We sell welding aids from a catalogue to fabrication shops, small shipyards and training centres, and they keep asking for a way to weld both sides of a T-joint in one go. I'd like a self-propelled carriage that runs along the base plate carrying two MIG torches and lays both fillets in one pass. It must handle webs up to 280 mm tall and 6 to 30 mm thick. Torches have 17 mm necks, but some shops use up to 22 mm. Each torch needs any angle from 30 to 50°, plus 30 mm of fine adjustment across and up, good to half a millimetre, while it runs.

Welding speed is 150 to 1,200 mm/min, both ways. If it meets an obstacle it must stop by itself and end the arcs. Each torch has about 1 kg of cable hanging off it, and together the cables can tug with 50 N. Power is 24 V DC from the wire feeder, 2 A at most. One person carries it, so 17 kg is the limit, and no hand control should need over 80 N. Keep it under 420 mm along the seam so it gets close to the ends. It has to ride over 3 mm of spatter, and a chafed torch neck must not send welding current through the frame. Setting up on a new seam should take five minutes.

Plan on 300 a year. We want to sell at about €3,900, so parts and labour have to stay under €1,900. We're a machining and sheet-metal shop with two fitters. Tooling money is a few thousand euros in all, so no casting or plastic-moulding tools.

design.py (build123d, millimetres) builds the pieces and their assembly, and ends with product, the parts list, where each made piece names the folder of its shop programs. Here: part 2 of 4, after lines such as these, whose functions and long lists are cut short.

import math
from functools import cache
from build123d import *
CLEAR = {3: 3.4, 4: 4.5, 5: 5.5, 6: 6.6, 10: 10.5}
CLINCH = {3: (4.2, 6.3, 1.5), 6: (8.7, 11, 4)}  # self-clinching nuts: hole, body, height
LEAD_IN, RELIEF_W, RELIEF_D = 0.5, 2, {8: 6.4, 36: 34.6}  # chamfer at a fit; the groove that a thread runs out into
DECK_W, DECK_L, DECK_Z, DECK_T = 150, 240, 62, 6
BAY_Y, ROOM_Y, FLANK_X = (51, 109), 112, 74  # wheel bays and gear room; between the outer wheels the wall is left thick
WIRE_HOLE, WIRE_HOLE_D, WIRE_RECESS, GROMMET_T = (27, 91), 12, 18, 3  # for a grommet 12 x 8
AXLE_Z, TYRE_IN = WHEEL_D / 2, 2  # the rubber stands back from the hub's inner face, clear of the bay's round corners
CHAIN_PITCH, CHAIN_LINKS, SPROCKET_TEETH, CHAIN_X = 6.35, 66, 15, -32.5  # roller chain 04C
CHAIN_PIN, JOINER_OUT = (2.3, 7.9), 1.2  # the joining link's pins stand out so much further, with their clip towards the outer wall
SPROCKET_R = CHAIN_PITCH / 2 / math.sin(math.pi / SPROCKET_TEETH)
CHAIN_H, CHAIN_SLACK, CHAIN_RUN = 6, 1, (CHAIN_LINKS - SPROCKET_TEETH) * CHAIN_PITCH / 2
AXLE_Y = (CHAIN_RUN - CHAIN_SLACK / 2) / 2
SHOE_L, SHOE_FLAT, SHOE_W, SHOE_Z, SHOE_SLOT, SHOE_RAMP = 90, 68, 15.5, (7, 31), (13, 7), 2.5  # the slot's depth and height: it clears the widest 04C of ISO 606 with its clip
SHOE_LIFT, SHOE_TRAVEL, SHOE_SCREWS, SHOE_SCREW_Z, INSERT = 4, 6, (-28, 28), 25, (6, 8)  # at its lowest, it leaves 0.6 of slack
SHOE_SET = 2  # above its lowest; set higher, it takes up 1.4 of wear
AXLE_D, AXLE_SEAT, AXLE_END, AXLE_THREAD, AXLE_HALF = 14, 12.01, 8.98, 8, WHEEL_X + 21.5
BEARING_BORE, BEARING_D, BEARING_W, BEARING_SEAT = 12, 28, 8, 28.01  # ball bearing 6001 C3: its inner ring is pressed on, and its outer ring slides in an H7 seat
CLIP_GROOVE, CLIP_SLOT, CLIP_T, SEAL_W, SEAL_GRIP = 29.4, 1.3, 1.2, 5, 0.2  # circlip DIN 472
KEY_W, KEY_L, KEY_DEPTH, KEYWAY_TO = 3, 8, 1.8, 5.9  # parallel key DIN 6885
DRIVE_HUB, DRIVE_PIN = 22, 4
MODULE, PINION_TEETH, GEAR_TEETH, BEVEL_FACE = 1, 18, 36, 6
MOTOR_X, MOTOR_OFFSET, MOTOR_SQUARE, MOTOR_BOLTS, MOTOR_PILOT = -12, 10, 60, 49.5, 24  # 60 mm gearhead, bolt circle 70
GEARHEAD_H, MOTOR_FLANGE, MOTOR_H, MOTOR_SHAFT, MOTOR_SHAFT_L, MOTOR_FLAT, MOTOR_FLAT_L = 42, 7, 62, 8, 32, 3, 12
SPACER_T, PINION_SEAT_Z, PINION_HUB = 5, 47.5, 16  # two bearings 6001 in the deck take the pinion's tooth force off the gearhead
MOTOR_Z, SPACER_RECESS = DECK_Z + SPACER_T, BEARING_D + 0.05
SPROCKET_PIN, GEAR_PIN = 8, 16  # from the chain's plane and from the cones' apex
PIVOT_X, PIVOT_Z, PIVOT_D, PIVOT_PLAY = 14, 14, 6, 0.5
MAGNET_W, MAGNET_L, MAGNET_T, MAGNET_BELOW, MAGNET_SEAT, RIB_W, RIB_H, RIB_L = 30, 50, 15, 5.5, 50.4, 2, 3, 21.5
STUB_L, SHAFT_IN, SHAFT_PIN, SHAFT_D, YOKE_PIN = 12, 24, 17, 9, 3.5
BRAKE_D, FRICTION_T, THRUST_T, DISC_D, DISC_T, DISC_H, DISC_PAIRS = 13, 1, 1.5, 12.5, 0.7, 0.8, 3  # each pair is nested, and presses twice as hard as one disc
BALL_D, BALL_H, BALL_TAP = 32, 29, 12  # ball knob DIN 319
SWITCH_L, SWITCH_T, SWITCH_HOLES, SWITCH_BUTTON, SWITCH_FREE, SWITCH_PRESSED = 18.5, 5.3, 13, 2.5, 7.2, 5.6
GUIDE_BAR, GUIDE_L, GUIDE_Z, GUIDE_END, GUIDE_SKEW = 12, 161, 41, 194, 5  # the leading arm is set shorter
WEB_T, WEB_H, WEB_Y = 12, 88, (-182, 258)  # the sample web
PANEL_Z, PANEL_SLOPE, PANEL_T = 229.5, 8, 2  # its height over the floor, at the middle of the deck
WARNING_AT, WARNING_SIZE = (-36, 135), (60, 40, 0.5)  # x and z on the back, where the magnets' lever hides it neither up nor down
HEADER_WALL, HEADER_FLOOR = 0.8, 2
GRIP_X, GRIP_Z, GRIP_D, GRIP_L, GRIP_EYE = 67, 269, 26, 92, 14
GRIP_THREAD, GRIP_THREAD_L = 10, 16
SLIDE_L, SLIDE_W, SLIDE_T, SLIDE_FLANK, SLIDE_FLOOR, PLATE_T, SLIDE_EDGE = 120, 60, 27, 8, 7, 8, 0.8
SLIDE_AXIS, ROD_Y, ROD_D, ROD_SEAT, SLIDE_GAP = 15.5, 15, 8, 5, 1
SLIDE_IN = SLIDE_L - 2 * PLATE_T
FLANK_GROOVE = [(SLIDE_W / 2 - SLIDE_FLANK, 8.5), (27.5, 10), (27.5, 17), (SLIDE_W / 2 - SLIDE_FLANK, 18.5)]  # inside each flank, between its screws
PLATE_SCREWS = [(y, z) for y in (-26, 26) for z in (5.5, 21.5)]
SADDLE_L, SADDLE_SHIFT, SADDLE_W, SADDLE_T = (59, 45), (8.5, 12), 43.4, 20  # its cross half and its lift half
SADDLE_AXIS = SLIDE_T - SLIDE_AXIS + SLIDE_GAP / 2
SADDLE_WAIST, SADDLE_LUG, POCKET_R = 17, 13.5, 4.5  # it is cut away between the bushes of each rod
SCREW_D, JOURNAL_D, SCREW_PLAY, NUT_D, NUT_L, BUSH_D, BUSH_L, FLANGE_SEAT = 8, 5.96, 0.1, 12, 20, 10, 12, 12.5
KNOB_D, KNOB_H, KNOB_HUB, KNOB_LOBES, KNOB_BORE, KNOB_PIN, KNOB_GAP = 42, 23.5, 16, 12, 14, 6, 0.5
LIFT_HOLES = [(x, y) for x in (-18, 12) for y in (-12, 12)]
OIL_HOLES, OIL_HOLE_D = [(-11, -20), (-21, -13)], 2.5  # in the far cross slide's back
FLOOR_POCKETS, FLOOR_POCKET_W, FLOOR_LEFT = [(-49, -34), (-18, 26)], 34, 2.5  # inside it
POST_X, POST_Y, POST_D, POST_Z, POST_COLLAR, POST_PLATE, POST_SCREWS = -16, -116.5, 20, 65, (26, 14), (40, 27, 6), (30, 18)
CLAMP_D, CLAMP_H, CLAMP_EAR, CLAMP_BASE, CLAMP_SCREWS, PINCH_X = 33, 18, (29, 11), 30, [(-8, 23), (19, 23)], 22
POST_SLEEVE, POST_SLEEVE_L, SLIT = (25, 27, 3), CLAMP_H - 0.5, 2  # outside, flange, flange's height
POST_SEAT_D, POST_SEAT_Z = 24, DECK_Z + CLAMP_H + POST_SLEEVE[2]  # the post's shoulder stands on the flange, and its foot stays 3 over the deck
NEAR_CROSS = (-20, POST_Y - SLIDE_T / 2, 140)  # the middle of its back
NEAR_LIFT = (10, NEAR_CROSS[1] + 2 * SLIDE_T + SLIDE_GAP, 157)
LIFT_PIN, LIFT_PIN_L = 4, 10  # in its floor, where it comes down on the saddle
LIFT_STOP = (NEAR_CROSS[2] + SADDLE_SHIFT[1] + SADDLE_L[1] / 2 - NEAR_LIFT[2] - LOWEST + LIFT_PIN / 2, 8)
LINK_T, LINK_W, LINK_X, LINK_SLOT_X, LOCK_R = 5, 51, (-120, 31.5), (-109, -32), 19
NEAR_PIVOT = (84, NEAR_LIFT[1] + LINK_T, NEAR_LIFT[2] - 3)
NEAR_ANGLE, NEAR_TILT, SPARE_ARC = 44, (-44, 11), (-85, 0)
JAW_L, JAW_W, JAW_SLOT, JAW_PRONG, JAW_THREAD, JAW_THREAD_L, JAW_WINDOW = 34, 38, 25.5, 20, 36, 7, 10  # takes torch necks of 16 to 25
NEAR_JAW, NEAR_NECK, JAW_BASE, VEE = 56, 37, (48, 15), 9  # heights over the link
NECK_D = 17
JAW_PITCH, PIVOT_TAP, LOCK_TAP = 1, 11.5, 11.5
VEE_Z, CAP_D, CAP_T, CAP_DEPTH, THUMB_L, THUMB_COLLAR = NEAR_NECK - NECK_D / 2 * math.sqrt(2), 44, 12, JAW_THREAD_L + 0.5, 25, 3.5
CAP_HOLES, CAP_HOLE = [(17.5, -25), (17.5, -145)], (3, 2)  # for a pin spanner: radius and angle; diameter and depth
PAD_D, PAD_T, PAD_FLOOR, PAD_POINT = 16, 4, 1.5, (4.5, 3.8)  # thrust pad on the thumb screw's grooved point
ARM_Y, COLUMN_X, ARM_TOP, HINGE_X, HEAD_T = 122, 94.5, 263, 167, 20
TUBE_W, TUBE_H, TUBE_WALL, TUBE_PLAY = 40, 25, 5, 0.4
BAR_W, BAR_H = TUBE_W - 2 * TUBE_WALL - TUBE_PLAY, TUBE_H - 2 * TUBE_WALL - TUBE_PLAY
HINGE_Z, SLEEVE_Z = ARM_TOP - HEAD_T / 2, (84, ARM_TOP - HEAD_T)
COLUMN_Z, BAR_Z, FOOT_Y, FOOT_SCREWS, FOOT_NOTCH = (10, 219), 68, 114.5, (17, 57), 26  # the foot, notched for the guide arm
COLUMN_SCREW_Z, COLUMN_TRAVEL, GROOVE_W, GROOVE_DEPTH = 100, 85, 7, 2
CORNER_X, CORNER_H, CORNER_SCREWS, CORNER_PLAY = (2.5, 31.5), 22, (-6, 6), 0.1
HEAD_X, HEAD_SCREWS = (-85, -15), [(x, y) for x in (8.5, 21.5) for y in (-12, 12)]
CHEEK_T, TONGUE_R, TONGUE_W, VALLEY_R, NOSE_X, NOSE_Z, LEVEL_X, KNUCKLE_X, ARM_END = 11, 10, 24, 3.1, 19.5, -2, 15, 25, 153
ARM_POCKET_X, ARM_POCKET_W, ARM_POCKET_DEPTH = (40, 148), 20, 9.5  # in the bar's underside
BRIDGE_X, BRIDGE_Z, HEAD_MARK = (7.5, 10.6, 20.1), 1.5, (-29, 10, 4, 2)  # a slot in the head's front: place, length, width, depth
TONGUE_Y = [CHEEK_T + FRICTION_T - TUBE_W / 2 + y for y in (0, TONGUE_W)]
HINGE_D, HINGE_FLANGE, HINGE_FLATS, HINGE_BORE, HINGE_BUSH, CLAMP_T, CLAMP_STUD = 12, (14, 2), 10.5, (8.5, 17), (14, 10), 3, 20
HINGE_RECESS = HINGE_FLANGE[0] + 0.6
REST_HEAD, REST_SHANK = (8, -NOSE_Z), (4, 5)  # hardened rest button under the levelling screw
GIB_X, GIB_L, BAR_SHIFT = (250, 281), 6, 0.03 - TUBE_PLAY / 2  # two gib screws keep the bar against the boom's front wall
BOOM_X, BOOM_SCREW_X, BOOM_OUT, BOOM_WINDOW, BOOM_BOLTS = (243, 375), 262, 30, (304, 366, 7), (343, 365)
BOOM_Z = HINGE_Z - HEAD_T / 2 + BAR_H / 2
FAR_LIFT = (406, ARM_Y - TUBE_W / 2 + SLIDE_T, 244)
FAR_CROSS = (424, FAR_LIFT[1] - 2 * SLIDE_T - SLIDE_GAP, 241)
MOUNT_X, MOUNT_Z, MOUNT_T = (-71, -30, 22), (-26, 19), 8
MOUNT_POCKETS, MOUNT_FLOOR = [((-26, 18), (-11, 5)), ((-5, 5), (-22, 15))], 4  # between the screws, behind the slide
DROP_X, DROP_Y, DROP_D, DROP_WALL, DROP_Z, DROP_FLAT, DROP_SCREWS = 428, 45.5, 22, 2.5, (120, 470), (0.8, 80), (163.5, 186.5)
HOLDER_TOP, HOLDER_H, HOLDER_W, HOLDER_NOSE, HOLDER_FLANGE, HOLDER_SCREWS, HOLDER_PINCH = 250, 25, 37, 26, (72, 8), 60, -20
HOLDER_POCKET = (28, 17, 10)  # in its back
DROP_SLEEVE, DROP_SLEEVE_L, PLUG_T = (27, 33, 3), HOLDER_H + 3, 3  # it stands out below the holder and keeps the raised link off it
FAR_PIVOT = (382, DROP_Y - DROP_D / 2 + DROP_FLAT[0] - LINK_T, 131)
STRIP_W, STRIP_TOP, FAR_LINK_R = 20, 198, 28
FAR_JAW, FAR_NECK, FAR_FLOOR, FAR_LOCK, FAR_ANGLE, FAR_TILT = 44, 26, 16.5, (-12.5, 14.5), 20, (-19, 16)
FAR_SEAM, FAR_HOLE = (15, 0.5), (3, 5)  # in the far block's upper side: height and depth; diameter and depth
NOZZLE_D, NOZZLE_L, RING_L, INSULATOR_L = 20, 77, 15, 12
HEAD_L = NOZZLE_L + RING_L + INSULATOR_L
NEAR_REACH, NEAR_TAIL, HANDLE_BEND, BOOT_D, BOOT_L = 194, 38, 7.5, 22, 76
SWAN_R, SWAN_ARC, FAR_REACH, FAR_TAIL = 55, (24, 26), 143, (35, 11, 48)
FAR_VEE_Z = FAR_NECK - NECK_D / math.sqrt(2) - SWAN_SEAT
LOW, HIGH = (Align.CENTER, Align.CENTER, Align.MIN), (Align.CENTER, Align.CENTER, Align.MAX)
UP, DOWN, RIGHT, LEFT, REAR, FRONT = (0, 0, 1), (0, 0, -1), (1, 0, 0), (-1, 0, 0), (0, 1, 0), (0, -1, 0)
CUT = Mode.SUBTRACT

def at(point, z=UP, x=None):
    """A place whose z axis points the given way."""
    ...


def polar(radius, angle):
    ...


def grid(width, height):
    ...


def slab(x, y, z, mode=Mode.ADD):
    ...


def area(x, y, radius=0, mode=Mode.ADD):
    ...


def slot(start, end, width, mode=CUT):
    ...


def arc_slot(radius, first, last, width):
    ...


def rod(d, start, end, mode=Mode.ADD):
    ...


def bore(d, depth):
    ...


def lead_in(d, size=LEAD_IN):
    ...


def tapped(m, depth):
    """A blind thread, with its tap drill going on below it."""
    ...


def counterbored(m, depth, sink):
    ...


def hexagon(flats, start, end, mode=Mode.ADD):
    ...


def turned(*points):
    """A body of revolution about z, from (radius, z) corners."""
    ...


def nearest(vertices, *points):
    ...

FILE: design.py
# ---------------------------------------------------------------- slides

def slide_section(channel):
    """The outline that a slide's body and its end plates share."""
    with BuildSketch() as section:
        area((-SLIDE_W / 2, SLIDE_W / 2), (0, SLIDE_T))
        chamfer(section.vertices().group_by(Axis.Y)[0], SLIDE_EDGE)
        if channel:
            area((SLIDE_FLANK - SLIDE_W / 2, SLIDE_W / 2 - SLIDE_FLANK), (SLIDE_FLOOR, SLIDE_T), mode=CUT)
            Polygon(*FLANK_GROOVE, *[(-y, z) for y, z in reversed(FLANK_GROOVE)], align=None, mode=CUT)
    return section.sketch


def slide_channel():
    extrude(Plane.YZ * slide_section(True), amount=SLIDE_IN / 2, both=True)
    with Locations(*[at((s * SLIDE_IN / 2, y, z), (s, 0, 0)) for s in (-1, 1) for y, z in PLATE_SCREWS]):
        tapped(3, 8.5)


POST_HOLES = [(NEAR_CROSS[0] - POST_X + x, SLIDE_T / 2 + z) for x, z in grid(*POST_SCREWS)]
HOLDER_HOLES = [(DROP_X - FAR_CROSS[0] + s * HOLDER_SCREWS / 2, FAR_CROSS[2] - HOLDER_TOP + HOLDER_H / 2) for s in (-1, 1)]


def make_near_cross_body():
    with BuildPart() as body:
        slide_channel()
        with Locations(*[at((x, -SLIDE_W / 2, z), FRONT) for x, z in POST_HOLES]):
            tapped(4, SLIDE_FLANK)
    return body.part


def make_far_cross_body():
    with BuildPart() as body:
        slide_channel()
        with Locations(*[at((x, y, 0), DOWN) for x, y in HOLDER_HOLES]):
            bore(6, SLIDE_FLOOR)
        with Locations(*[at((x, y, 0), DOWN) for x, y in OIL_HOLES]):
            bore(OIL_HOLE_D, SLIDE_FLOOR)
        with BuildSketch(Plane.XY.offset(FLOOR_LEFT)):
            for x in FLOOR_POCKETS:
                area(x, (-FLOOR_POCKET_W / 2, FLOOR_POCKET_W / 2), POCKET_R)
        extrude(amount=SLIDE_FLOOR - FLOOR_LEFT, mode=CUT)
    return body.part


def make_lift_body():
    with BuildPart() as body:
        slide_channel()
        with Locations(*[at((x, y, 0), DOWN) for x, y in LIFT_HOLES]):
            bore(5, SLIDE_FLOOR)
        with Locations(at((*LIFT_STOP, 0), DOWN)):
            bore(LIFT_PIN, SLIDE_FLOOR)
    return body.part


@cache
def make_end_plate():
    """Its inner face is z = 0."""
    with BuildPart() as plate:
        extrude(slide_section(False), amount=PLATE_T)
        with Locations(*[(x, y, PLATE_T) for x, y in PLATE_SCREWS]):
            counterbored(3, PLATE_T, 3.2)
        with Locations(at((0, SLIDE_AXIS, 0), DOWN)):
            bore(8, PLATE_T)
            bore(FLANGE_SEAT, 1)
        with Locations(*[at((s * ROD_Y, SLIDE_AXIS, 0), DOWN) for s in (-1, 1)]):
            bore(ROD_D, ROD_SEAT)
            lead_in(ROD_D, 0.3)
    return plate.part


def saddle_ends():
    """The nut's end of the cross half, and of the lift half; x runs across to the rods."""
    return at((SADDLE_SHIFT[0] + SADDLE_L[0] / 2, 0, -SADDLE_AXIS), RIGHT, REAR), at((0, SADDLE_SHIFT[1] + SADDLE_L[1] / 2, SADDLE_AXIS), REAR, RIGHT)


def make_saddle():
    across = (-SADDLE_W / 2, SADDLE_W / 2)
    along = [(shift - length / 2, shift + length / 2) for shift, length in zip(SADDLE_SHIFT, SADDLE_L)]
    with BuildPart() as saddle:
        slab(along[0], across, (-SADDLE_T, 0))
        slab(across, along[1], (0, SADDLE_T))
        for (first, last), turn, depth in zip(along, (1, -1), (-SADDLE_T, SADDLE_T)):
            with BuildSketch():
                for s in (-1, 1):
                    area(*((first + SADDLE_LUG, last - SADDLE_LUG), (s * SADDLE_WAIST / 2, s * SADDLE_W))[::turn], POCKET_R)
            extrude(amount=depth, mode=CUT)
        for end, length in zip(saddle_ends(), SADDLE_L):
            with Locations(end):
                bore(SCREW_D + 1, length)
                bore(NUT_D, NUT_L + 1)
                lead_in(NUT_D, 0.3)
                with Locations((-ROD_Y, 0), (ROD_Y, 0)):
                    bore(BUSH_D, length)
                    lead_in(BUSH_D, 0.3)
    return saddle.part


def make_lead_screw():
    shoulder, journal = SLIDE_IN / 2 - SCREW_PLAY, JOURNAL_D / 2
    low, high = 0.5 - SLIDE_L / 2, SLIDE_L / 2 + KNOB_GAP + KNOB_BORE - 0.5
    with BuildPart() as screw:
        turned((0, low), (journal - 0.4, low), (journal, low + 0.4), (journal, -shoulder), (SCREW_D / 2, -shoulder), (SCREW_D / 2, shoulder), (journal, shoulder),
               (journal, high - 0.4), (journal - 0.4, high), (0, high))
        with Locations(at((journal, 0, SLIDE_L / 2 + KNOB_GAP + KNOB_PIN), RIGHT)):
            bore(2, JOURNAL_D)
    return screw.part


def make_lead_nut():
    hole, outside = SCREW_D / 2, NUT_D / 2 + 0.02
    with BuildPart() as nut:
        turned((hole, 0), (outside, 0), (outside, 1 - NUT_L), (outside - 0.3, -NUT_L), (hole, -NUT_L))
    return nut.part


# ---------------------------------------------------------------- near torch mount

def make_post_clamp():
    ear, half = CLAMP_EAR[0], CLAMP_D / 2
    with BuildPart() as clamp:
        with BuildSketch() as outline:
            Circle(half)
            area((0, ear), (-CLAMP_EAR[1], 0))
            area((-half, ear), (0, CLAMP_BASE))
            fillet(nearest(outline.vertices(), (math.sqrt(half**2 - CLAMP_EAR[1] ** 2), -CLAMP_EAR[1])), 7)
            fillet(outline.vertices().group_by(Axis.Y)[-1], 4)
            area((0, ear), (-SLIT / 2, SLIT / 2), mode=CUT)
        extrude(amount=CLAMP_H)
        with Locations((0, 0, CLAMP_H)):
            bore(POST_SLEEVE[0], CLAMP_H)
            lead_in(POST_SLEEVE[0])
            with Locations(*CLAMP_SCREWS):
                counterbored(5, CLAMP_H, 5.5)
        with Locations(at((PINCH_X, -CLAMP_EAR[1], CLAMP_H / 2), FRONT)):
            bore(CLEAR[6], CLAMP_EAR[1])
            tapped(6, CLAMP_EAR[1] + 14.5)
    return clamp.part


def slit_sleeve(inside, sizes, length):
    outside, flange, height = sizes
    hole, seat = inside / 2, outside / 2 - 0.01
    with BuildPart() as sleeve:
        turned((hole, -length), (seat - LEAD_IN, -length), (seat, LEAD_IN - length), (seat, 0), (flange / 2, 0), (flange / 2, height - 0.4), (flange / 2 - 0.4, height),
               (hole + 0.3, height), (hole, height - 0.3))
        slab((0, flange), (-SLIT / 4, SLIT / 4), (-length, height), CUT)
    return sleeve.part


def make_post_sleeve():
    return slit_sleeve(POST_D, POST_SLEEVE, POST_SLEEVE_L)


def make_post():
    """The top of its plate is z = 0."""
    length, width, thick = POST_PLATE
    low, seat = (z - NEAR_CROSS[2] + SLIDE_W / 2 for z in (POST_Z, POST_SEAT_Z))
    shank, shoulder, collar = POST_D / 2 - 0.01, POST_SEAT_D / 2, -thick - POST_COLLAR[1]
    with BuildPart() as post:
        Box(length, width, thick, align=HIGH)
        turned((0, low), (shank - 0.8, low), (shank, low + 0.8), (shank, seat), (shoulder, seat), (shoulder, collar), (POST_COLLAR[0] / 2, collar), (POST_COLLAR[0] / 2, -thick), (0, -thick))
        with Locations(*grid(*POST_SCREWS)):
            bore(CLEAR[4], thick)
    return post.part


def lock_slot(radius, angle, travel):
    """The arc in which a lock screw that stands at that angle has that travel; the screw's play counts."""
    play = math.degrees((CLEAR[5] - 5) / 2 / radius)
    arc_slot(radius, angle + travel[0] + play, angle + travel[1] - play, CLEAR[5])


def make_near_link():
    half, play = LINK_W / 2, (CLEAR[5] - 5) / 2
    with BuildPart() as link:
        with BuildSketch():
            area((LINK_X[0], LINK_X[1] - half), (-half, half), 3)
            slot((-half, 0), (LINK_X[1] - half, 0), LINK_W, Mode.ADD)
            Circle(3.1, mode=CUT)
            for z in {NEAR_LIFT[2] + x - NEAR_PIVOT[2] for x, _ in LIFT_HOLES}:
                slot((LINK_SLOT_X[0] + play, z), (LINK_SLOT_X[1] - play, z), CLEAR[5])
            lock_slot(LOCK_R, 90 - NEAR_ANGLE, (-NEAR_TILT[1], -NEAR_TILT[0]))
            arc_slot(LOCK_R, *SPARE_ARC, CLEAR[5])  # for the other hand
        extrude(amount=LINK_T)
    return link.part


def jaw_block(height, floor, lock):
    """A slotted block; the cap screws onto the ends of its two prongs."""
    top, root = height + JAW_THREAD_L, RELIEF_D[JAW_THREAD] / 2
    Box(JAW_L, JAW_W, height, align=LOW)
    turned((0, height), (root, height), (root, height + RELIEF_W), (JAW_THREAD / 2, height + RELIEF_W), (JAW_THREAD / 2, top - 0.7), (root, top), (0, top))
    slab((-JAW_W, JAW_W), (-JAW_SLOT / 2, JAW_SLOT / 2), (floor, top), CUT)
    for s in (-1, 1):
        slab((s * JAW_PRONG / 2, s * JAW_L), (-JAW_W, JAW_W), (height, top), CUT)
    with BuildSketch(Plane.XZ) as window:
        slot((0, floor + JAW_WINDOW / 2 + 1), (0, height - JAW_WINDOW / 2 - 3), JAW_WINDOW, Mode.ADD)
    extrude(window.sketch, amount=JAW_W, both=True, mode=CUT)
    with Locations(at((0, 0, 0), DOWN)):
        tapped(6, PIVOT_TAP)
    with Locations(at((*lock, 0), DOWN)):
        tapped(5, LOCK_TAP)


def make_near_jaw():
    with BuildPart() as jaw:
        rod(JAW_BASE[0], 0, JAW_BASE[1])
        jaw_block(NEAR_JAW, VEE_Z + VEE, (0, LOCK_R))
        rod(JAW_BASE[0], 0, NEAR_JAW + JAW_THREAD_L, Mode.INTERSECT)
        with BuildSketch(Plane.YZ):
            Polygon((0, VEE_Z), (VEE, VEE_Z + VEE), (-VEE, VEE_Z + VEE), align=None)
        extrude(amount=JAW_L, both=True, mode=CUT)
    return jaw.part


def make_far_jaw():
    """The vee, in which the neck can't turn about the thumb screw, has a flat floor over the pivot's thread."""
    floor, (seam, deep) = FAR_FLOOR - FAR_VEE_Z, FAR_SEAM
    with BuildPart() as jaw:
        jaw_block(FAR_JAW, FAR_VEE_Z + VEE, FAR_LOCK)
        with BuildSketch(Plane.YZ):
            Polygon((floor, FAR_FLOOR), (VEE, FAR_VEE_Z + VEE), (-VEE, FAR_VEE_Z + VEE), (-floor, FAR_FLOOR), align=None)
            for s in (-1, 1):
                Polygon((s * (JAW_W / 2 - deep), seam), (s * JAW_W / 2, seam - s * deep), (s * JAW_W / 2, seam + s * deep), align=None)
        extrude(amount=JAW_L, both=True, mode=CUT)
        with Locations(at((0, JAW_W / 2, seam), REAR)):
            bore(*FAR_HOLE)
    return jaw.part


def make_jaw_cap():
    """The thumb screw runs in a steel nut, clinched in from inside."""
    thread, rim, floor, hole = JAW_THREAD / 2, CAP_D / 2, CAP_DEPTH, CLINCH[6][0] / 2
    with BuildPart() as cap:
        turned((thread, 0), (rim - LEAD_IN, 0), (rim, LEAD_IN), (rim, CAP_T - 1), (rim - 1, CAP_T), (hole, CAP_T), (hole, floor), (thread + 0.2, floor), (thread + 0.2, floor - RELIEF_W), (thread, floor - RELIEF_W))
        with Locations(*[(*polar(*place), CAP_T) for place in CAP_HOLES]):
            bore(*CAP_HOLE)
    return cap.part


# ---------------------------------------------------------------- column, arm and far torch mount

def make_column():
    """About its own axis, at the heights at which it stands."""
    wall, half, side = DECK_W / 2 - COLUMN_X, BAR_H / 2, BAR_W / 2
    with BuildPart() as column:
        slab((-half, half), (-side, side), (BAR_Z, COLUMN_Z[1]))
        with BuildSketch(Plane.YZ.offset(wall)):
            area((-side, side), (COLUMN_Z[0], SLEEVE_Z[0]))
            area((DECK_L / 2 - 0.5 - ARM_Y, BAR_W), (GUIDE_Z - FOOT_NOTCH / 2, GUIDE_Z + FOOT_NOTCH / 2), 6.5, CUT)
            area((-BAR_W, BAY_Y[1] - ARM_Y), (0, DECK_Z - DECK_T), 6.5, CUT)  # clear of the rear wheel
            with Locations(*[(FOOT_Y - ARM_Y, z) for z in FOOT_SCREWS]):
                Circle(CLEAR[5] / 2, mode=CUT)
        extrude(amount=-half - wall)
        with BuildSketch(Plane.YZ.offset(half)):
            play = (GROOVE_W - 5) / 2
            slot((0, COLUMN_SCREW_Z), (0, COLUMN_SCREW_Z + COLUMN_TRAVEL - play), GROOVE_W, Mode.ADD)
        extrude(amount=-GROOVE_DEPTH, mode=CUT)
    return column.part


def box_tube(length):
    with BuildSketch() as section:
        RectangleRounded(TUBE_H, TUBE_W, 1)
        Rectangle(TUBE_H - 2 * TUBE_WALL, TUBE_W - 2 * TUBE_WALL, mode=CUT)
    extrude(section.sketch, amount=-length)


def make_column_sleeve():
    with BuildPart() as sleeve:
        box_tube(SLEEVE_Z[1] - SLEEVE_Z[0])
        slab((CORNER_X[0] - CORNER_PLAY, TUBE_H), (-TUBE_W, TUBE_W), (-CORNER_H, 0), CUT)
        with Locations(at((TUBE_H / 2, 0, COLUMN_SCREW_Z - SLEEVE_Z[1]), RIGHT)):
            bore(5, TUBE_WALL)
        with Locations(*[at((-TUBE_H / 2, y, -CORNER_H / 2), LEFT) for y in CORNER_SCREWS]):
            bore(CLEAR[5], TUBE_WALL)
    return sleeve.part


def make_corner_block():
    wall = TUBE_WALL - TUBE_H / 2
    with BuildPart() as block:
        slab(CORNER_X, (-TUBE_W / 2, TUBE_W / 2), (-CORNER_H, 0))
        slab((wall, CORNER_X[0]), (-BAR_W / 2, BAR_W / 2), (-CORNER_H, 0))
        with Locations(*HEAD_SCREWS):
            tapped(5, 12)
        with Locations(*[at((wall, y, -CORNER_H / 2), LEFT) for y in CORNER_SCREWS]):
            tapped(5, 12.5)
    return block.part


def make_head():
    """About the arm's hinge. The valley behind the tongue takes the folded arm's bridge."""
    half, side, wall = HEAD_T / 2, TUBE_W / 2, HEAD_X[1]
    turn = math.degrees(math.acos((wall + VALLEY_R) / (TONGUE_R + VALLEY_R)))
    valley, (mark, length, width, depth) = polar(TONGUE_R + VALLEY_R, turn), HEAD_MARK
    with BuildPart() as head:
        with BuildSketch(Plane.XZ.offset(-side)) as outline:
            with BuildLine():
                CenterArc((0, 0), TONGUE_R, 0, turn)
                CenterArc(valley, VALLEY_R, turn - 180, -turn)
                Polyline((wall, valley[1]), (wall, half), (HEAD_X[0], half), (HEAD_X[0], -half), (NOSE_X, -half), (NOSE_X, NOSE_Z), (TONGUE_R, NOSE_Z), (TONGUE_R, 0))
            make_face()
            chamfer(nearest(outline.vertices(), (NOSE_X, -half)), 2)
        extrude(amount=TUBE_W)
        for lap, face, out in zip(TONGUE_Y, (-side, side), (FRONT, REAR)):
            slab((wall, 2 * NOSE_X), (lap, face), (-half, half), CUT)
            with Locations(at((0, lap, 0), out)):
                bore(HINGE_BUSH[0], TONGUE_W)
                lead_in(HINGE_BUSH[0], 0.3)
        with Locations((LEVEL_X, 0, NOSE_Z)):
            bore(REST_SHANK[0], half + NOSE_Z)
        with Locations(*[(COLUMN_X - HINGE_X + x, y, half) for x, y in HEAD_SCREWS]):
            counterbored(5, HEAD_T, 5.5)
        with BuildSketch(Plane.XZ.offset(side)):
            with Locations((mark, 0)):
                SlotOverall(length, width)
        extrude(amount=-depth, mode=CUT)
    return head.part


def make_arm():
    """About its hinge. The knuckle laps the head's tongue, and its bridge carries the levelling screw."""
    half, side = HEAD_T / 2, TUBE_W / 2
    with BuildPart() as arm:
        with BuildSketch(Plane.XZ.offset(side)):
            Circle(half)
            area((0, KNUCKLE_X), (-half, half))
        extrude(amount=-CHEEK_T)
        with BuildSketch(Plane.XZ.offset(side)) as bridge:
            corner = (BRIDGE_X[2], BRIDGE_Z)
            Polygon((BRIDGE_X[2], -half), (KNUCKLE_X, -half), (KNUCKLE_X, half), (BRIDGE_X[0], half), (BRIDGE_X[1], BRIDGE_Z), corner, align=None)
            fillet(nearest(bridge.vertices(), corner), 3.2)
        extrude(amount=-TUBE_W)
        slab((KNUCKLE_X, ARM_END), (BAR_SHIFT - BAR_W / 2, BAR_SHIFT + BAR_W / 2), (-half, BAR_H - half))
        with BuildSketch(Plane.XY.offset(BAR_H - half)):
            slot((KNUCKLE_X + 8, 0), (BOOM_SCREW_X - HINGE_X + BOOM_OUT - (GROOVE_W - 5) / 2, 0), GROOVE_W, Mode.ADD)
        extrude(amount=-GROOVE_DEPTH, mode=CUT)
        with BuildSketch(Plane.XY.offset(-half)):
            area(ARM_POCKET_X, (-ARM_POCKET_W / 2, ARM_POCKET_W / 2), POCKET_R)
        extrude(amount=ARM_POCKET_DEPTH, mode=CUT)
        with Locations(at((0, -side, 0), FRONT)):
            bore(HINGE_D, CHEEK_T)
            bore(HINGE_RECESS, HINGE_FLANGE[1])
        with Locations((LEVEL_X, 0, half)):
            bore(6, half)
    return arm.part


def make_hinge_pin():
    """Pressed into the arm's cheek, whose face is z = 0. The clamp lever screws into it, and its flats key the clamp washer."""
    (flange, sunk), seat, journal, end = HINGE_FLANGE, HINGE_D / 2 + 0.02, HINGE_D / 2 - 0.015, TUBE_W - 0.6
    with BuildPart() as pin:
        turned((4, end), (4, HINGE_BORE[1]), (HINGE_BORE[0] / 2, HINGE_BORE[1]), (HINGE_BORE[0] / 2, 0), (flange / 2 - LEAD_IN, 0), (flange / 2, LEAD_IN), (flange / 2, sunk), (seat, sunk),
               (seat, CHEEK_T - 1), (journal, CHEEK_T - LEAD_IN), (journal, end - 0.4), (journal - 0.4, end))
        with PolarLocations(0, 2):
            slab((HINGE_FLATS / 2, HINGE_D), (-HINGE_D, HINGE_D), (TUBE_W - CLAMP_T - FRICTION_T, end), CUT)
    return pin.part


def make_clamp_washer():
    """It turns with the pin, so that both faces of the tongue hold the arm and neither loosens the lever."""
    with BuildPart() as disc:
        rod(2 * TONGUE_R, 0, CLAMP_T)
        with BuildSketch():
            Circle(HINGE_D / 2 + 0.1)
            Rectangle(HINGE_FLATS + 0.2, 2 * HINGE_D, mode=Mode.INTERSECT)
        extrude(amount=CLAMP_T, mode=CUT)
    return disc.part


def make_boom():
    """z runs along it to its outer end; x is up."""
    outer = BOOM_X[1]
    with BuildPart() as boom:
        box_tube(outer - BOOM_X[0])
        with Locations(at((TUBE_H / 2, 0, BOOM_SCREW_X - outer), RIGHT)):
            bore(5, TUBE_WALL)
        with Locations(*[at((0, -TUBE_W / 2, x - outer), FRONT) for x in BOOM_BOLTS]):
            bore(6, TUBE_WALL)
        with Locations(*[at((0, -TUBE_W / 2, x - outer), FRONT) for x in GIB_X]):
            bore(5, TUBE_WALL)
        with BuildSketch(Plane.XZ.offset(-TUBE_W / 2)):
            slot((2, BOOM_WINDOW[0] - outer + BOOM_WINDOW[2] / 2), (2, BOOM_WINDOW[1] - outer - BOOM_WINDOW[2] / 2), BOOM_WINDOW[2], Mode.ADD)
        extrude(amount=TUBE_WALL, mode=CUT)
    return boom.part


MOUNT_DEPTH = ARM_Y + TUBE_W / 2 + MOUNT_T - FAR_LIFT[1]


def make_slide_mount():
    """About the middle of the far lift slide's back."""
    left, step, right = MOUNT_X
    with BuildPart() as mount:
        with BuildSketch(Plane.XZ):
            Polygon((left, BOOM_Z - FAR_LIFT[2] - TUBE_H / 2), (step, MOUNT_Z[0]), (right, MOUNT_Z[0]), (right, MOUNT_Z[1]), (left, MOUNT_Z[1]), align=None)
        extrude(amount=-MOUNT_DEPTH)
        slab((left, step), (0, MOUNT_DEPTH - MOUNT_T), MOUNT_Z, CUT)
        with BuildSketch(Plane.XZ):
            for x, z in MOUNT_POCKETS:
                area(x, z, POCKET_R)
        extrude(amount=MOUNT_FLOOR - MOUNT_DEPTH, mode=CUT)
        with Locations(*[at((y, MOUNT_DEPTH, x), REAR) for x, y in LIFT_HOLES]):
            counterbored(5, MOUNT_DEPTH, 7.5)
        with Locations(*[at((x - FAR_LIFT[0], MOUNT_DEPTH, BOOM_Z - FAR_LIFT[2]), REAR) for x in BOOM_BOLTS]):
            bore(CLEAR[6], MOUNT_T)
    return mount.part


def make_tube_holder():
    """About the drop tube's axis; its top is z = 0."""
    back, half = FAR_CROSS[1] - DROP_Y, HOLDER_W / 2
    flange = back - HOLDER_FLANGE[1]
    with BuildPart() as holder:
        with BuildSketch() as outline:
            area((-half, half), (-HOLDER_NOSE, flange))
            area((-HOLDER_FLANGE[0] / 2, HOLDER_FLANGE[0] / 2), (flange, back))
            fillet(nearest(outline.vertices(), (-half, flange), (half, flange)), 4.5)
            area((-SLIT / 4, SLIT / 4), (-HOLDER_NOSE, 0), mode=CUT)
        extrude(amount=-HOLDER_H)
        bore(DROP_SLEEVE[0], HOLDER_H)
        lead_in(DROP_SLEEVE[0])
        with BuildSketch(Plane.XZ.offset(-back)):
            with Locations((0, -HOLDER_H / 2)):
                RectangleRounded(*HOLDER_POCKET[:2], POCKET_R)
        extrude(amount=HOLDER_POCKET[2], mode=CUT)
        with Locations(*[at((s * HOLDER_SCREWS / 2, flange, -HOLDER_H / 2), FRONT) for s in (-1, 1)]):
            bore(CLEAR[6], HOLDER_FLANGE[1])
        with Locations(at((-half, HOLDER_PINCH, -HOLDER_H / 2), LEFT)):
            counterbored(5, half, 5.5)
            tapped(5, half + 13.5)
    return holder.part


def make_drop_sleeve():
    return slit_sleeve(DROP_D, DROP_SLEEVE, DROP_SLEEVE_L)


def make_drop_tube():
    with BuildPart() as tube:
        rod(DROP_D, 0, DROP_Z[1] - DROP_Z[0])
        rod(DROP_D - 2 * DROP_WALL, 0, DROP_Z[1] - DROP_Z[0], CUT)
        slab((-DROP_D, DROP_D), (-DROP_D, DROP_FLAT[0] - DROP_D / 2), (0, DROP_FLAT[1]), CUT)
        with Locations(*[at((0, -DROP_D / 2, z - DROP_Z[0]), FRONT) for z in DROP_SCREWS]):
            bore(CLEAR[5], DROP_D)
    return tube.part


def make_far_link():
    x, top, half = DROP_X - FAR_PIVOT[0], STRIP_TOP - FAR_PIVOT[2], STRIP_W / 2
    radius, angle = math.hypot(*FAR_LOCK), FAR_ANGLE + math.degrees(math.atan2(FAR_LOCK[1], FAR_LOCK[0]))
    with BuildPart() as link:
        with BuildSketch() as outline:
            Circle(FAR_LINK_R)
            area((0, x + half), (-FAR_LINK_R + 8, FAR_LINK_R))
            Polygon((0, -FAR_LINK_R), (x + half, 8 - FAR_LINK_R), (0, 0), align=None)
            area((x - half, x + half), (0, top))
            chamfer(outline.vertices().group_by(Axis.Y)[-1], 3)
            fillet(nearest(outline.vertices(), (x - half, FAR_LINK_R), (x + half, 8 - FAR_LINK_R)), 3)
            Circle(3.1, mode=CUT)
            slot((x, -6), (x, DROP_SCREWS[1] - FAR_PIVOT[2] + 1), CLEAR[5])
            lock_slot(radius, angle, FAR_TILT)
            lock_slot(radius, 180 - angle, (-FAR_TILT[1], -FAR_TILT[0]))  # for the other hand
        extrude(amount=LINK_T)
    return link.part


def make_web():
    with BuildPart() as web:
        slab((0, WEB_T), WEB_Y, (0, WEB_H))
    return web.part


# ---------------------------------------------------------------- bought units

def bevel_gear(teeth, mate, bore_d, hub_d, back, phase):
    """The cone's apex is the origin, and the hub lies up z."""
    cone = math.atan2(teeth, mate)
    sin, cos, slant = math.sin(cone), math.cos(cone), MODULE * math.hypot(teeth, mate) / 2
    toe, virtual = 1 - BEVEL_FACE / slant, MODULE * teeth / 2 / cos
    heel = lambda h: (slant * sin + h * cos, slant * cos - h * sin)
    base, involute = virtual * math.cos(math.radians(20)), lambda a: math.tan(a) - a
    flank = []
    for h in (-1.5 * MODULE, -0.3 * MODULE, MODULE):
        half = (math.pi * MODULE / 2 - 0.12) / (2 * virtual) + involute(math.radians(20)) - involute(math.acos(min(1, base / (virtual + h))))
        flank.append(((virtual + h) * math.cos(half) - virtual, (virtual + h) * math.sin(half)))
    with BuildPart() as tooth:
        for size in (1, toe):
            with BuildSketch(Plane((slant * sin * size, 0, slant * cos * size), x_dir=(cos, 0, -sin), z_dir=(sin, 0, cos))):
                with BuildLine():
                    one, other = [(u * size, v * size) for u, v in flank], [(u * size, -v * size) for u, v in flank]
                    ThreePointArc(*one)
                    Line(one[2], other[2])
                    ThreePointArc(*other)
                    Line(other[0], one[0])
                make_face()
        loft(ruled=True)
    root, deep = heel(-1.25 * MODULE), heel(-1.25 * MODULE - (0 if teeth < mate else 2))
    with BuildPart() as gear:
        rim = [(root[0], root[1])] + ([deep, (hub_d / 2, deep[1])] if teeth > mate else [(hub_d / 2, root[1] + 1)])
        turned((bore_d / 2, root[1] * toe), (root[0] * toe, root[1] * toe), *rim, (hub_d / 2, back), (bore_d / 2, back))
        with PolarLocations(0, teeth, phase):
            add(tooth.part)
    return gear.part


def make_bevel_gear():
    with BuildPart() as gear:
        add(bevel_gear(GEAR_TEETH, PINION_TEETH, AXLE_D + 0.04, DRIVE_HUB, GEAR_PIN + 5, 180 / GEAR_TEETH))
        with Locations(at((DRIVE_HUB / 2, 0, GEAR_PIN), RIGHT)):
            bore(DRIVE_PIN, DRIVE_HUB)
    return gear.part

def make_bevel_pinion():
    """Its long hub runs in the two bearings; the motor's shaft only turns it, by the flat."""
    shoulder, flat = PINION_SEAT_Z - AXLE_Z, MOTOR_Z - MOTOR_SHAFT_L + MOTOR_FLAT_L - AXLE_Z - 0.5
    with BuildPart() as pinion:
        add(bevel_gear(PINION_TEETH, GEAR_TEETH, MOTOR_SHAFT / 2, PINION_HUB, shoulder, 0))
        rod(AXLE_SEAT, shoulder, shoulder + 2 * BEARING_W)
        with BuildSketch():
            Circle(MOTOR_SHAFT / 2 + 0.015)
            area((MOTOR_FLAT + 0.015, MOTOR_SHAFT), (-MOTOR_SHAFT, MOTOR_SHAFT), mode=CUT)
        extrude(amount=flat, mode=CUT)
        rod(MOTOR_SHAFT + 0.03, flat, shoulder + 2 * BEARING_W, CUT)
    return pinion.part


@cache
def make_sprocket():
    with BuildPart() as sprocket:
        with BuildSketch():
            Circle(SPROCKET_R + 1.5)
            with PolarLocations(SPROCKET_R, SPROCKET_TEETH):
                Circle(1.72, mode=CUT)
                Polygon((-0.7, -1.57), (2, -2.75), (2, 2.75), (-0.7, 1.57), align=None, mode=CUT)
        extrude(amount=1.4, both=True)
        rod(DRIVE_HUB, 0, SPROCKET_PIN + 5)
        rod(AXLE_D + 0.04, -2, SPROCKET_PIN + 5, CUT)
        with Locations(at((DRIVE_HUB / 2, 0, SPROCKET_PIN), RIGHT)):
            bore(DRIVE_PIN, DRIVE_HUB)
    return sprocket.part


def make_chain():
    """x is down and y along the carriage; the lower run rides over the shoe, and the joining link is drawn in it."""
    run, wrap, pins = CHAIN_RUN / CHAIN_PITCH, SPROCKET_TEETH / 2, []
    lift = lambda y: (SHOE_LIFT + SHOE_SET) * min(1, max(0, AXLE_Y - abs(y)) / (AXLE_Y - SHOE_FLAT / 2 - CHAIN_PITCH))
    for k in range(CHAIN_LINKS // 2):
        x, y = polar(SPROCKET_R, max(k - run, 0) * 180 / wrap)
        pins.append((x, y + AXLE_Y * (2 * min(k / run, 1) - 1)))
    pins = [(x - lift(y), y) for x, y in pins] + [(-x, -y) for x, y in pins]
    links = list(zip(pins, pins[1:] + pins[:1]))
    (pin_d, pin_l), joiner = CHAIN_PIN, links[SPROCKET_TEETH]
    with BuildPart() as chain:
        for first, inside, height in ((0, 1.55, CHAIN_H), (1, 2.4, 5.2)):
            with BuildSketch(Plane.XY.offset(inside)):
                add([Pos((Vector(a) + Vector(b)) / 2) * Rot(0, 0, math.degrees(math.atan2(b[1] - a[1], b[0] - a[0]))) * SlotCenterToCenter(CHAIN_PITCH, height, mode=Mode.PRIVATE).face() for a, b in links[first::2]])
            extrude(amount=0.85)
        mirror(about=Plane.XY)
        with Locations(*pins):
            Cylinder(1.65, 3.1)
            Cylinder(pin_d / 2, pin_l)
        with Locations(*joiner):
            rod(pin_d, 0, -pin_l / 2 - JOINER_OUT)
        with BuildSketch(Plane.XY.offset(-pin_l / 2)):
            slot(*joiner, 4.5, Mode.ADD)
        extrude(amount=-0.4)
    return chain.part


def make_gear_motor():
    """Its face is z = 0, and its shaft stands on the z axis."""
    flange = GEARHEAD_H + MOTOR_FLANGE
    with BuildPart() as motor:
        with BuildSketch():
            with Locations((0, -MOTOR_OFFSET)):
                RectangleRounded(MOTOR_SQUARE, MOTOR_SQUARE, 5)
                with Locations(*grid(MOTOR_BOLTS, MOTOR_BOLTS)):
                    Circle(CLEAR[4] / 2, mode=CUT)
        extrude(amount=flange)
        rod(MOTOR_PILOT, 0, -3)
        with Locations((0, -MOTOR_OFFSET)):
            rod(MOTOR_SQUARE - 1, flange, flange + MOTOR_H)
            rod(36, flange + MOTOR_H, flange + MOTOR_H + 7)  # Hall sensor's cap
        slab((28, 33), (-MOTOR_OFFSET - 11, -MOTOR_OFFSET + 11), (flange + MOTOR_H - 16, flange + MOTOR_H - 4))  # five-way socket
        rod(MOTOR_SHAFT + 0.1, -3, 12, CUT)
    return motor.part


def make_motor_shaft():
    with BuildPart() as shaft:
        rod(MOTOR_SHAFT, 11.9, -MOTOR_SHAFT_L)
        slab((MOTOR_FLAT, MOTOR_SHAFT), (-MOTOR_SHAFT, MOTOR_SHAFT), (MOTOR_FLAT_L - MOTOR_SHAFT_L, -MOTOR_SHAFT_L), CUT)
    return shaft.part


def ring(inside, outside, height):
    with BuildPart() as part:
        rod(outside, 0, height)
        rod(inside, 0, height, CUT)
    return part.part


def make_bearing_inner():
    return ring(BEARING_BORE, 17.1, BEARING_W)


def make_bearing_outer():
    with BuildPart() as outer:
        turned((8.65, 0.3), (11.5, 0.3), (11.5, 0), (BEARING_D / 2, 0), (BEARING_D / 2, BEARING_W), (11.5, BEARING_W), (11.5, BEARING_W - 0.3), (8.65, BEARING_W - 0.3))
    return outer.part


def make_circlip():
    with BuildPart() as clip:
        with BuildSketch():
            Circle(CLIP_GROOVE / 2)
            with Locations((0, -0.6)):
                Circle(CLIP_GROOVE / 2 - 2.3, mode=CUT)
            area((-6, 6), (-13.3, -9.9))
            area((-2.7, 2.7), (-CLIP_GROOVE, 0), mode=CUT)
            with Locations((-4.3, -11.7), (4.3, -11.7)):
                Circle(1, mode=CUT)
        extrude(amount=CLIP_T)
    return clip.part


def make_shaft_seal():
    lip, rim = BEARING_BORE / 2, (BEARING_D + SEAL_GRIP) / 2
    with BuildPart() as seal:
        turned((rim, 0), (rim, SEAL_W), (lip + 1.4, SEAL_W), (lip, 1.4), (lip + 1, 0.4), (lip + 2.4, 0.6), (lip + 2.4, SEAL_W - 1.6), (rim - 1.6, SEAL_W - 1.6), (rim - 1.6, 0))
    return seal.part


def make_key():
    with BuildPart() as key:
        with BuildSketch():
            SlotOverall(KEY_L, KEY_W)
        extrude(amount=KEY_W)
    return key.part


def make_magnet():
    with BuildPart() as magnet:
        Box(MAGNET_W, MAGNET_L, MAGNET_T, align=LOW)
    return magnet.part


def make_shoulder_screw():
    """ISO 7379, 6 x 12."""
    with BuildPart() as screw:
        shank(5, 9.5)
        rod(PIVOT_D, 0, STUB_L)
        rod(10, STUB_L, STUB_L + 4.5)
        hexagon(3, STUB_L + 2.1, STUB_L + 4.5, CUT)
    return screw.part


def make_disc_spring():
    """DIN 2093 A 12.5: 1.0 high when free, and drawn as fitted, 0.8 high, where it presses with 590 N."""
    with BuildPart() as disc:
        turned((DISC_D / 2, 0), (DISC_D / 2, DISC_T), (3.1, DISC_H), (3.1, DISC_H - DISC_T))
    return disc.part


def make_ball_knob():
    with BuildPart() as ball:
        with Locations((0, 0, BALL_H - BALL_D / 2)):
            Sphere(BALL_D / 2)
        split(bisect_by=Plane.XY)
        rod(6, 0, BALL_TAP, CUT)
    return ball.part


def make_end_switch():
    """About the middle between its holes; the button points along y, and the moulded leads leave along x."""
    with BuildPart() as switch:
        slab((-SWITCH_L / 2, SWITCH_L / 2), (-3, 4.4), (-SWITCH_T / 2, SWITCH_T / 2))
        with Locations(*[(s * SWITCH_HOLES / 2, 0, SWITCH_T / 2) for s in (-1, 1)]):
            bore(3.2, SWITCH_T)
        with Locations(at((-SWITCH_BUTTON, 4.4, 0), REAR)):
            bore(2.1, 4)
    return switch.part


def make_switch_button():
    with BuildPart() as button:
        with Locations(at((-SWITCH_BUTTON, 0, 0), REAR)):
            rod(2, 2.8, SWITCH_FREE - 1)
            with Locations((0, 0, SWITCH_FREE - 1)):
                Sphere(1)
    return button.part


def make_flanged_bush():
    with BuildPart() as bush:
        turned((3, 0), (6, 0), (6, 1), (4, 1), (4, PLATE_T - 0.5), (3.7, PLATE_T), (3, PLATE_T))
    return bush.part


def make_rod_bush():
    return ring(ROD_D + 0.04, BUSH_D, BUSH_L)


def make_guide_rod():
    with BuildPart() as guide:
        Cylinder(ROD_D / 2, SLIDE_IN + 2 * ROD_SEAT - 1)
        chamfer(guide.edges().filter_by(GeomType.CIRCLE), LEAD_IN)
    return guide.part


@cache
def make_star_knob():
    with BuildPart() as knob:
        with BuildSketch(Plane.XY.offset(KNOB_H - KNOB_LOBES)) as star:
            Circle(KNOB_D / 2)
            with PolarLocations(0.62 * KNOB_D, 6, 30):
                Circle(0.22 * KNOB_D, mode=CUT)
            fillet(star.vertices(), 2.5)
        extrude(amount=KNOB_LOBES)
        fillet(knob.faces().sort_by(Axis.Z)[-1].edges(), 1)
        rod(KNOB_HUB, 0, KNOB_H - KNOB_LOBES)
        rod(6, 0, KNOB_BORE, CUT)
        rod(15, KNOB_H - 2, KNOB_H, CUT)
        with Locations(at((KNOB_HUB / 2, 0, KNOB_PIN), RIGHT)):
            bore(2, KNOB_HUB)
    return knob.part


def make_knob_cap():
    with BuildPart() as cap:
        rod(15, KNOB_H - 2, KNOB_H + 0.2)
    return cap.part


def make_grip():
    with BuildPart() as grip:
        turned((5.05, 3.2), (7, 3.2), (7, 0), (GRIP_D / 2 - 1, 0), (GRIP_D / 2 - 1.5, 12), (GRIP_D / 2, 0.65 * GRIP_L), (GRIP_D / 2 - 0.5, GRIP_L - 2), (GRIP_D / 2 - 2.5, GRIP_L), (7, GRIP_L), (7, GRIP_L - 6), (5.05, GRIP_L - 6))
    return grip.part


def make_grip_spindle():
    with BuildPart() as spindle:
        shank(GRIP_THREAD, GRIP_THREAD_L)
        turned((0, 0), (6.5, 0), (6.5, 3), (5, 3), (5, GRIP_L - 6), (6.5, GRIP_L - 6), (6.5, GRIP_L - 1.5), (4, GRIP_L - 0.3), (0, GRIP_L - 0.3))
        slab((-7, 7), (-0.8, 0.8), (GRIP_L - 2.5, GRIP_L), CUT)
    return spindle.part


def make_clamp_lever():
    """Adjustable clamping lever M8 x 20; the lever points along x."""
    with BuildPart() as lever:
        for x, z, w, h in [(0, 21.5, 6.2, 5), (19, 27, 5.4, 4.2), (41, 36, 5.2, 4), (63, 42, 4.8, 3.6)]:
            with BuildSketch(Plane((x, 0, z), x_dir=REAR, z_dir=RIGHT)):
                Ellipse(w, h)
        loft()
        turned((0, -CLAMP_STUD), (3.2, -CLAMP_STUD), (4, 0.8 - CLAMP_STUD), (4, 0), (7.5, 0), (7.5, 8), (9.5, 8), (8.5, 29), (7, 30.5), (0, 30.5))
    return lever.part


@cache
def make_wing_screw():
    """DIN 316, M5 x 16."""
    with BuildPart() as screw:
        turned((0, -16), (2, -16), (2.5, -15.5), (2.5, 0), (5.5, 0), (4.5, 6.5), (0, 6.5))
        with BuildSketch(Plane.XZ):
            for s in (-1, 1):
                slot((s * 3.5, 3.8), (s * 8, 8), 6, Mode.ADD)
                with Locations((s * 8.7, 8.7)):
                    Circle(4.3)
        extrude(amount=1.2, both=True)
    return screw.part


def make_thumb_screw():
    point, groove = (d / 2 for d in PAD_POINT)
    with BuildPart() as screw:
        turned((0, -THUMB_L), (groove - 0.2, -THUMB_L), (point, 0.8 - THUMB_L), (point, 1.5 - THUMB_L), (groove, 1.5 - THUMB_L), (groove, 3 - THUMB_L), (3, 4 - THUMB_L), (3, 0), (5, 0), (5, THUMB_COLLAR), (0, THUMB_COLLAR))
        with BuildSketch(Plane.XY.offset(THUMB_COLLAR)):
            Circle(8)
            with PolarLocations(8.3, 20):
                Circle(0.7, mode=CUT)
        extrude(amount=5)
    return screw.part


def make_thrust_pad():
    """It stands still on the neck while the screw turns; its lip snaps into the point's groove."""
    point, groove = (d / 2 + 0.05 for d in PAD_POINT)
    with BuildPart() as pad:
        turned((0, 0), (PAD_D / 2, 0), (PAD_D / 2, PAD_FLOOR + 0.5), (point + 1, PAD_T), (point, PAD_T), (groove, PAD_T - 0.5), (groove, PAD_FLOOR + 1.6), (point, PAD_FLOOR + 1.6), (point, PAD_FLOOR), (0, PAD_FLOOR))
    return pad.part


def make_rest_button():
    with BuildPart() as button:
        rod(REST_HEAD[0], 0, REST_HEAD[1])
        rod(REST_SHANK[0] + 0.02, -REST_SHANK[1], 0)
    return button.part


def make_gib_screw():
    """Its brass tip is z = 0."""
    with BuildPart() as screw:
        turned((0, 0), (1.2, 0), (1.2, 1.2), (2, 1.2), (2.5, 1.7), (2.5, GIB_L), (0, GIB_L))
        hexagon(2.5, GIB_L - 2, GIB_L, CUT)
    return screw.part


def make_tube_plug(flange):
    with BuildPart() as plug:
        rod(flange, 0, PLUG_T)
        rod(DROP_D - 2 * DROP_WALL + 0.6, -14, 0)
    return plug.part


def make_nozzle():
    with BuildPart() as nozzle:
        turned((6.8, 0), (8, 0), (NOZZLE_D / 2, 32), (NOZZLE_D / 2, 46), (NOZZLE_D / 2 + 0.4, 46.4), (NOZZLE_D / 2 + 0.4, NOZZLE_L), (8.6, NOZZLE_L), (8.6, 32))
    return nozzle.part


def make_contact_tip():
    with BuildPart() as tip:
        turned((0.7, 1), (2.5, 1), (4, 8), (4, 40), (0.7, 40))
    return tip.part


def make_tip_holder(key_holes=()):
    """With the ring that shows behind the nozzle, the holes in it for a pin spanner, and those through which the gas leaves."""
    with BuildPart() as holder:
        turned((1.5, 40), (5.5, 40), (5.5, NOZZLE_L - 12), (8.6, NOZZLE_L - 12), (8.6, NOZZLE_L), (10.5, NOZZLE_L), (10.5, NOZZLE_L + RING_L), (2.5, NOZZLE_L + RING_L), (2.5, 44), (1.5, 44))
        with Locations(at((6, 0, 54), RIGHT), at((0, 6, 54), REAR)):
            bore(2.5, 12)
        for angle in key_holes:
            with Locations(at((*polar(10.5, angle), NOZZLE_L + RING_L / 2), (*polar(1, angle), 0))):
                bore(4.5, 3)
    return holder.part


def make_insulator():
    with BuildPart() as insulator:
        turned((2.5, HEAD_L - INSULATOR_L), (11, HEAD_L - INSULATOR_L), (11, HEAD_L - 3), (9.5, HEAD_L), (2.5, HEAD_L))
    return insulator.part


def make_straight_neck():
    return ring(5, NECK_D, NEAR_REACH + NEAR_TAIL - HEAD_L)


TORCH_HANDLE = [(0, 19, 17, 12), (12, 20, 19, 13.5), (42, 16, 18, 13.5), (58, 18, 18, 14), (74, 26, 18, 14), (86, 21, 18, 13.5), (96, 16, 17, 13)]  # along, above, below, half width


def make_torch_handle():
    """z runs to the cable, x is its upper side."""
    with BuildPart() as handle:
        for z, above, below, half in TORCH_HANDLE:
            with BuildSketch(Plane.XY.offset(z)):
                area((-below, above), (-half, half), 8)
        loft(ruled=True)
        rod(5, 0, TORCH_HANDLE[-1][0], CUT)
        rod(17.2, TORCH_HANDLE[-1][0] - 20, TORCH_HANDLE[-1][0], CUT)
        with Locations(*[at((x, s * 15, z), (0, s, 0)) for s in (-1, 1) for x, z in ((-8, 14), (-6, 70))]):
            bore(7.5, 6)
        with Locations(Rot(0, HANDLE_BEND, 0)):
            rod(NECK_D, -10, 6, CUT)
    return handle.part


def make_cable_boot():
    """The rubber sleeve that keeps the cable from kinking at the handle."""
    with BuildPart() as boot:
        turned((NECK_D / 2 + 0.1, 0), (BOOT_D / 2, 0), (BOOT_D / 2, BOOT_L - 1), (BOOT_D / 2 - 1, BOOT_L), (NECK_D / 2 + 0.1, BOOT_L))
    return boot.part


def swan_path():
    """The far neck's middle line, about the middle of its clamp."""
    ends = [Vector(*polar(SWAN_R, 90 + a)) - Vector(0, SWAN_R) for a in (SWAN_ARC[0], -SWAN_ARC[1])]
    ways = [Vector(*polar(1, a)) for a in (SWAN_ARC[0], -SWAN_ARC[1])]
    return ends[0] - ways[0] * (FAR_REACH - HEAD_L), ends[0], ends[1], ends[1] + ways[1] * FAR_TAIL[0], ways


def make_swan_neck():
    start, first, last, end, ways = swan_path()
    with BuildPart() as neck:
        with BuildLine() as path:
            Line(start, first)
            ThreePointArc(first, (0, 0), last)
            Line(last, end)
        with BuildSketch(Plane(start, z_dir=ways[0])):
            Circle(NECK_D / 2)
            Circle(2.5, mode=CUT)
        sweep(path=path.line)
    return neck.part


def make_neck_nut():
    with BuildPart() as nut:
        hexagon(13, 0, FAR_TAIL[1])
        rod(5, 0, FAR_TAIL[1], CUT)
    return nut.part


def make_neck_tail():
    with BuildPart() as tail:
        turned((2.5, 0), (5.5, 0), (5.5, 22), (5, 23), (5, FAR_TAIL[2] - 1), (4.2, FAR_TAIL[2]), (2.5, FAR_TAIL[2]))
    return tail.part


SOCKET_PINS = [polar(3.8, 126 + 72 * k) for k in range(5)] + [(0, 0)]  # GX16-6


def make_socket():
    """The inside of the wall is z = 0."""
    with BuildPart() as socket:
        turned((0, -7.5), (8, -7.5), (8, -2.5), (9.5, -2.5), (9.5, 0), (8, 0), (8, 11.5), (6.6, 11.5), (6.6, 1), (0, 1))
        with Locations(*SOCKET_PINS):
            rod(1.2, -12, 9.5)
    return socket.part


def make_plug():
    with BuildPart() as plug:
        turned((0, 1), (6.45, 1), (6.45, 11.6), (8, 11.6), (8, 4.5), (9.5, 4.5), (9.5, 15), (8.5, 15), (8.5, 29), (5.5, 32), (5.5, 40), (3.5, 40), (3.5, 16), (0, 16))
        for s in (-1, 1):
            slab((s * 4, s * 8.5), (-2.5, 2.5), (34, 39))  # ears of the cable clamp
        with Locations(*SOCKET_PINS):
            rod(1.26, 1, 11, CUT)
    return plug.part


def tabs(places, top, length, width=3):
    for x, y in places:
        slab((x - 0.3, x + 0.3), (y - width / 2, y + width / 2), (top - length, top))


def make_fuse_holder():
    with BuildPart() as holder:
        turned((0, -22), (5, -22), (5, -10), (6, -10), (6, 0), (7.5, 0), (7.5, 3), (6, 3), (6, 11), (0, 11))
        tabs([(-3, 0), (3, 0)], -22, 5)
    return holder.part


def make_potentiometer():
    """The panel's face is z = 0, as for all its controls."""
    with BuildPart() as pot:
        turned((0, -PANEL_T - 9), (8.3, -PANEL_T - 9), (8.3, -PANEL_T), (3.5, -PANEL_T), (3.5, 4), (3.05, 4), (3.05, -PANEL_T - 2), (0, -PANEL_T - 2))
        tabs([(x, 0) for x in (-5, 0, 5)], -PANEL_T - 9, 5)
    return pot.part


def make_pot_shaft():
    with BuildPart() as shaft:
        rod(6, -PANEL_T - 1.9, 13)
        slab((1.5, 3), (-3, 3), (6, 13), CUT)
    return shaft.part


def make_speed_knob():
    with BuildPart() as knob:
        with BuildSketch(Plane.XY.offset(4)):
            Circle(9)
            with PolarLocations(9.6, 12):
                Circle(1.3, mode=CUT)
        extrude(amount=11)
        turned((6.5, 1), (10.5, 1), (10.5, 3), (9, 4.5), (6.5, 4.5))
        with BuildSketch(Plane.XY.offset(4)):
            Circle(3)
            area((1.5, 3), (-3, 3), mode=CUT)
        extrude(amount=9, mode=CUT)
        rod(13, 1, 6, CUT)
    return knob.part


def make_knob_inlay():
    with BuildPart() as inlay:
        turned((0, 15), (7, 15), (6.5, 15.8), (0, 16.2))
    return inlay.part


def make_lamp():
    with BuildPart() as lamp:
        turned((0, -16), (4, -16), (4, 0), (5, 0), (4.6, 2), (2.6, 2), (2, 3.6), (0, 4.2))
        tabs([(-1.6, 0), (1.6, 0)], -16, 5, 1.6)
    return lamp.part


TOGGLE_PIVOT, TOGGLE_THROW = 6, 13


def make_toggle():
    with BuildPart() as toggle:
        slab((-8.75, 8.75), (-14.5, 14.5), (-PANEL_T - 20, -PANEL_T))
        rod(12, -PANEL_T, 10)
        rod(8.7, 1.6, 10, CUT)
        tabs([(0, y) for y in (-9.5, 0, 9.5)], -PANEL_T - 20, 7, 6)
    return toggle.part


def make_toggle_lever():
    with BuildPart() as lever:
        Sphere(4.3)
        turned((0, 2), (2.4, 2), (2.4, 6), (3.6, 10), (3.8, 22), (2.6, 24), (0, 24.5))
    return lever.part


def make_toggle_boot():
    with BuildPart() as boot:
        turned((6, 0), (10, 0), (10, 3.5), (8.6, 4.5), (8.6, 7), (7.4, 8), (7.4, 10), (6, 11))
    return boot.part


def make_button_body(rim=13, mouth=6.1):
    with BuildPart() as body:
        turned((0, -24), (7.5, -24), (7.5, -12), (8, -12), (8, 0), (9.3, 0), (9, rim - 1), (8.3, rim), (mouth, rim), (6.1, 9), (6.1, 4), (0, 4))
        tabs([(-4, 0), (4, 0)], -24, 6)
    return body.part


def make_button_cap(top=16):
    with BuildPart() as cap:
        turned((0, 6.5), (6, 6.5), (6, top - 1), (5, top), (0, top))
    return cap.part


def header_area(pins, series, inset=0):
    (low, high), end = series["sides"], series["end"] - inset
    area((-end, (pins - 1) * series["pitch"] + end), (low + inset, high - inset))


def header_keys(pins, series, width, inset=0):
    with Locations(*[(k * series["pitch"], series["sides"][1] - inset) for k in (0, pins - 1)]):
        Rectangle(width, 2)


def make_header(pins, series):
    """About pin 1, on the board's face; the pins are left out, and the two slots key the plug."""
    with BuildPart() as header:
        with BuildSketch():
            header_area(pins, series)
        extrude(amount=series["height"])
        with BuildSketch(Plane.XY.offset(HEADER_FLOOR)):
            header_area(pins, series, HEADER_WALL)
            header_keys(pins, series, 1.4)
        extrude(amount=series["height"], mode=CUT)
    return header.part


def make_lead_plug(pins, series):
    """The shroud grips it by 0.02 a side."""
    with BuildPart() as plug:
        with BuildSketch(Plane.XY.offset(HEADER_FLOOR)):
            header_area(pins, series, HEADER_WALL - 0.02)
            header_keys(pins, series, 1, 1)
        extrude(amount=series["mated"] - HEADER_FLOOR)
        with BuildSketch(Plane.XY.offset(series["mated"])):
            header_area(pins, series)
        extrude(amount=-series["grip"])
    return plug.part


def make_cable_clip():
    with BuildPart() as clip:
        with BuildSketch(Plane.XZ):
            with Locations((12, 5.2)):
                Circle(5.2)
            area((-5, 12), (0, 2.4))
            with Locations((12, 5.2)):
                Circle(4, mode=CUT)
        extrude(amount=5, both=True)
        rod(CLEAR[3], 0, 2.4, CUT)
    return clip.part


def make_grommet():
    """The deck's face is z = 0."""
    with BuildPart() as grommet:
        with Locations((0, 0, 1), (0, 0, -GROMMET_T - 1)):
            Cylinder(8, 2)
        fillet(grommet.edges().filter_by(GeomType.CIRCLE), 0.8)
        rod(WIRE_HOLE_D, -GROMMET_T, 0)
        rod(8, -GROMMET_T - 2, 2, CUT)
        fillet([edge for edge in grommet.edges().filter_by(GeomType.CIRCLE) if edge.radius < 4.1], 0.4)
    return grommet.part


def make_warning_plate():
    """Its sticky back is z = 0."""
    with BuildPart() as plate:
        with BuildSketch():
            RectangleRounded(*WARNING_SIZE[:2], 2)
        extrude(amount=WARNING_SIZE[2])
    return plate.part
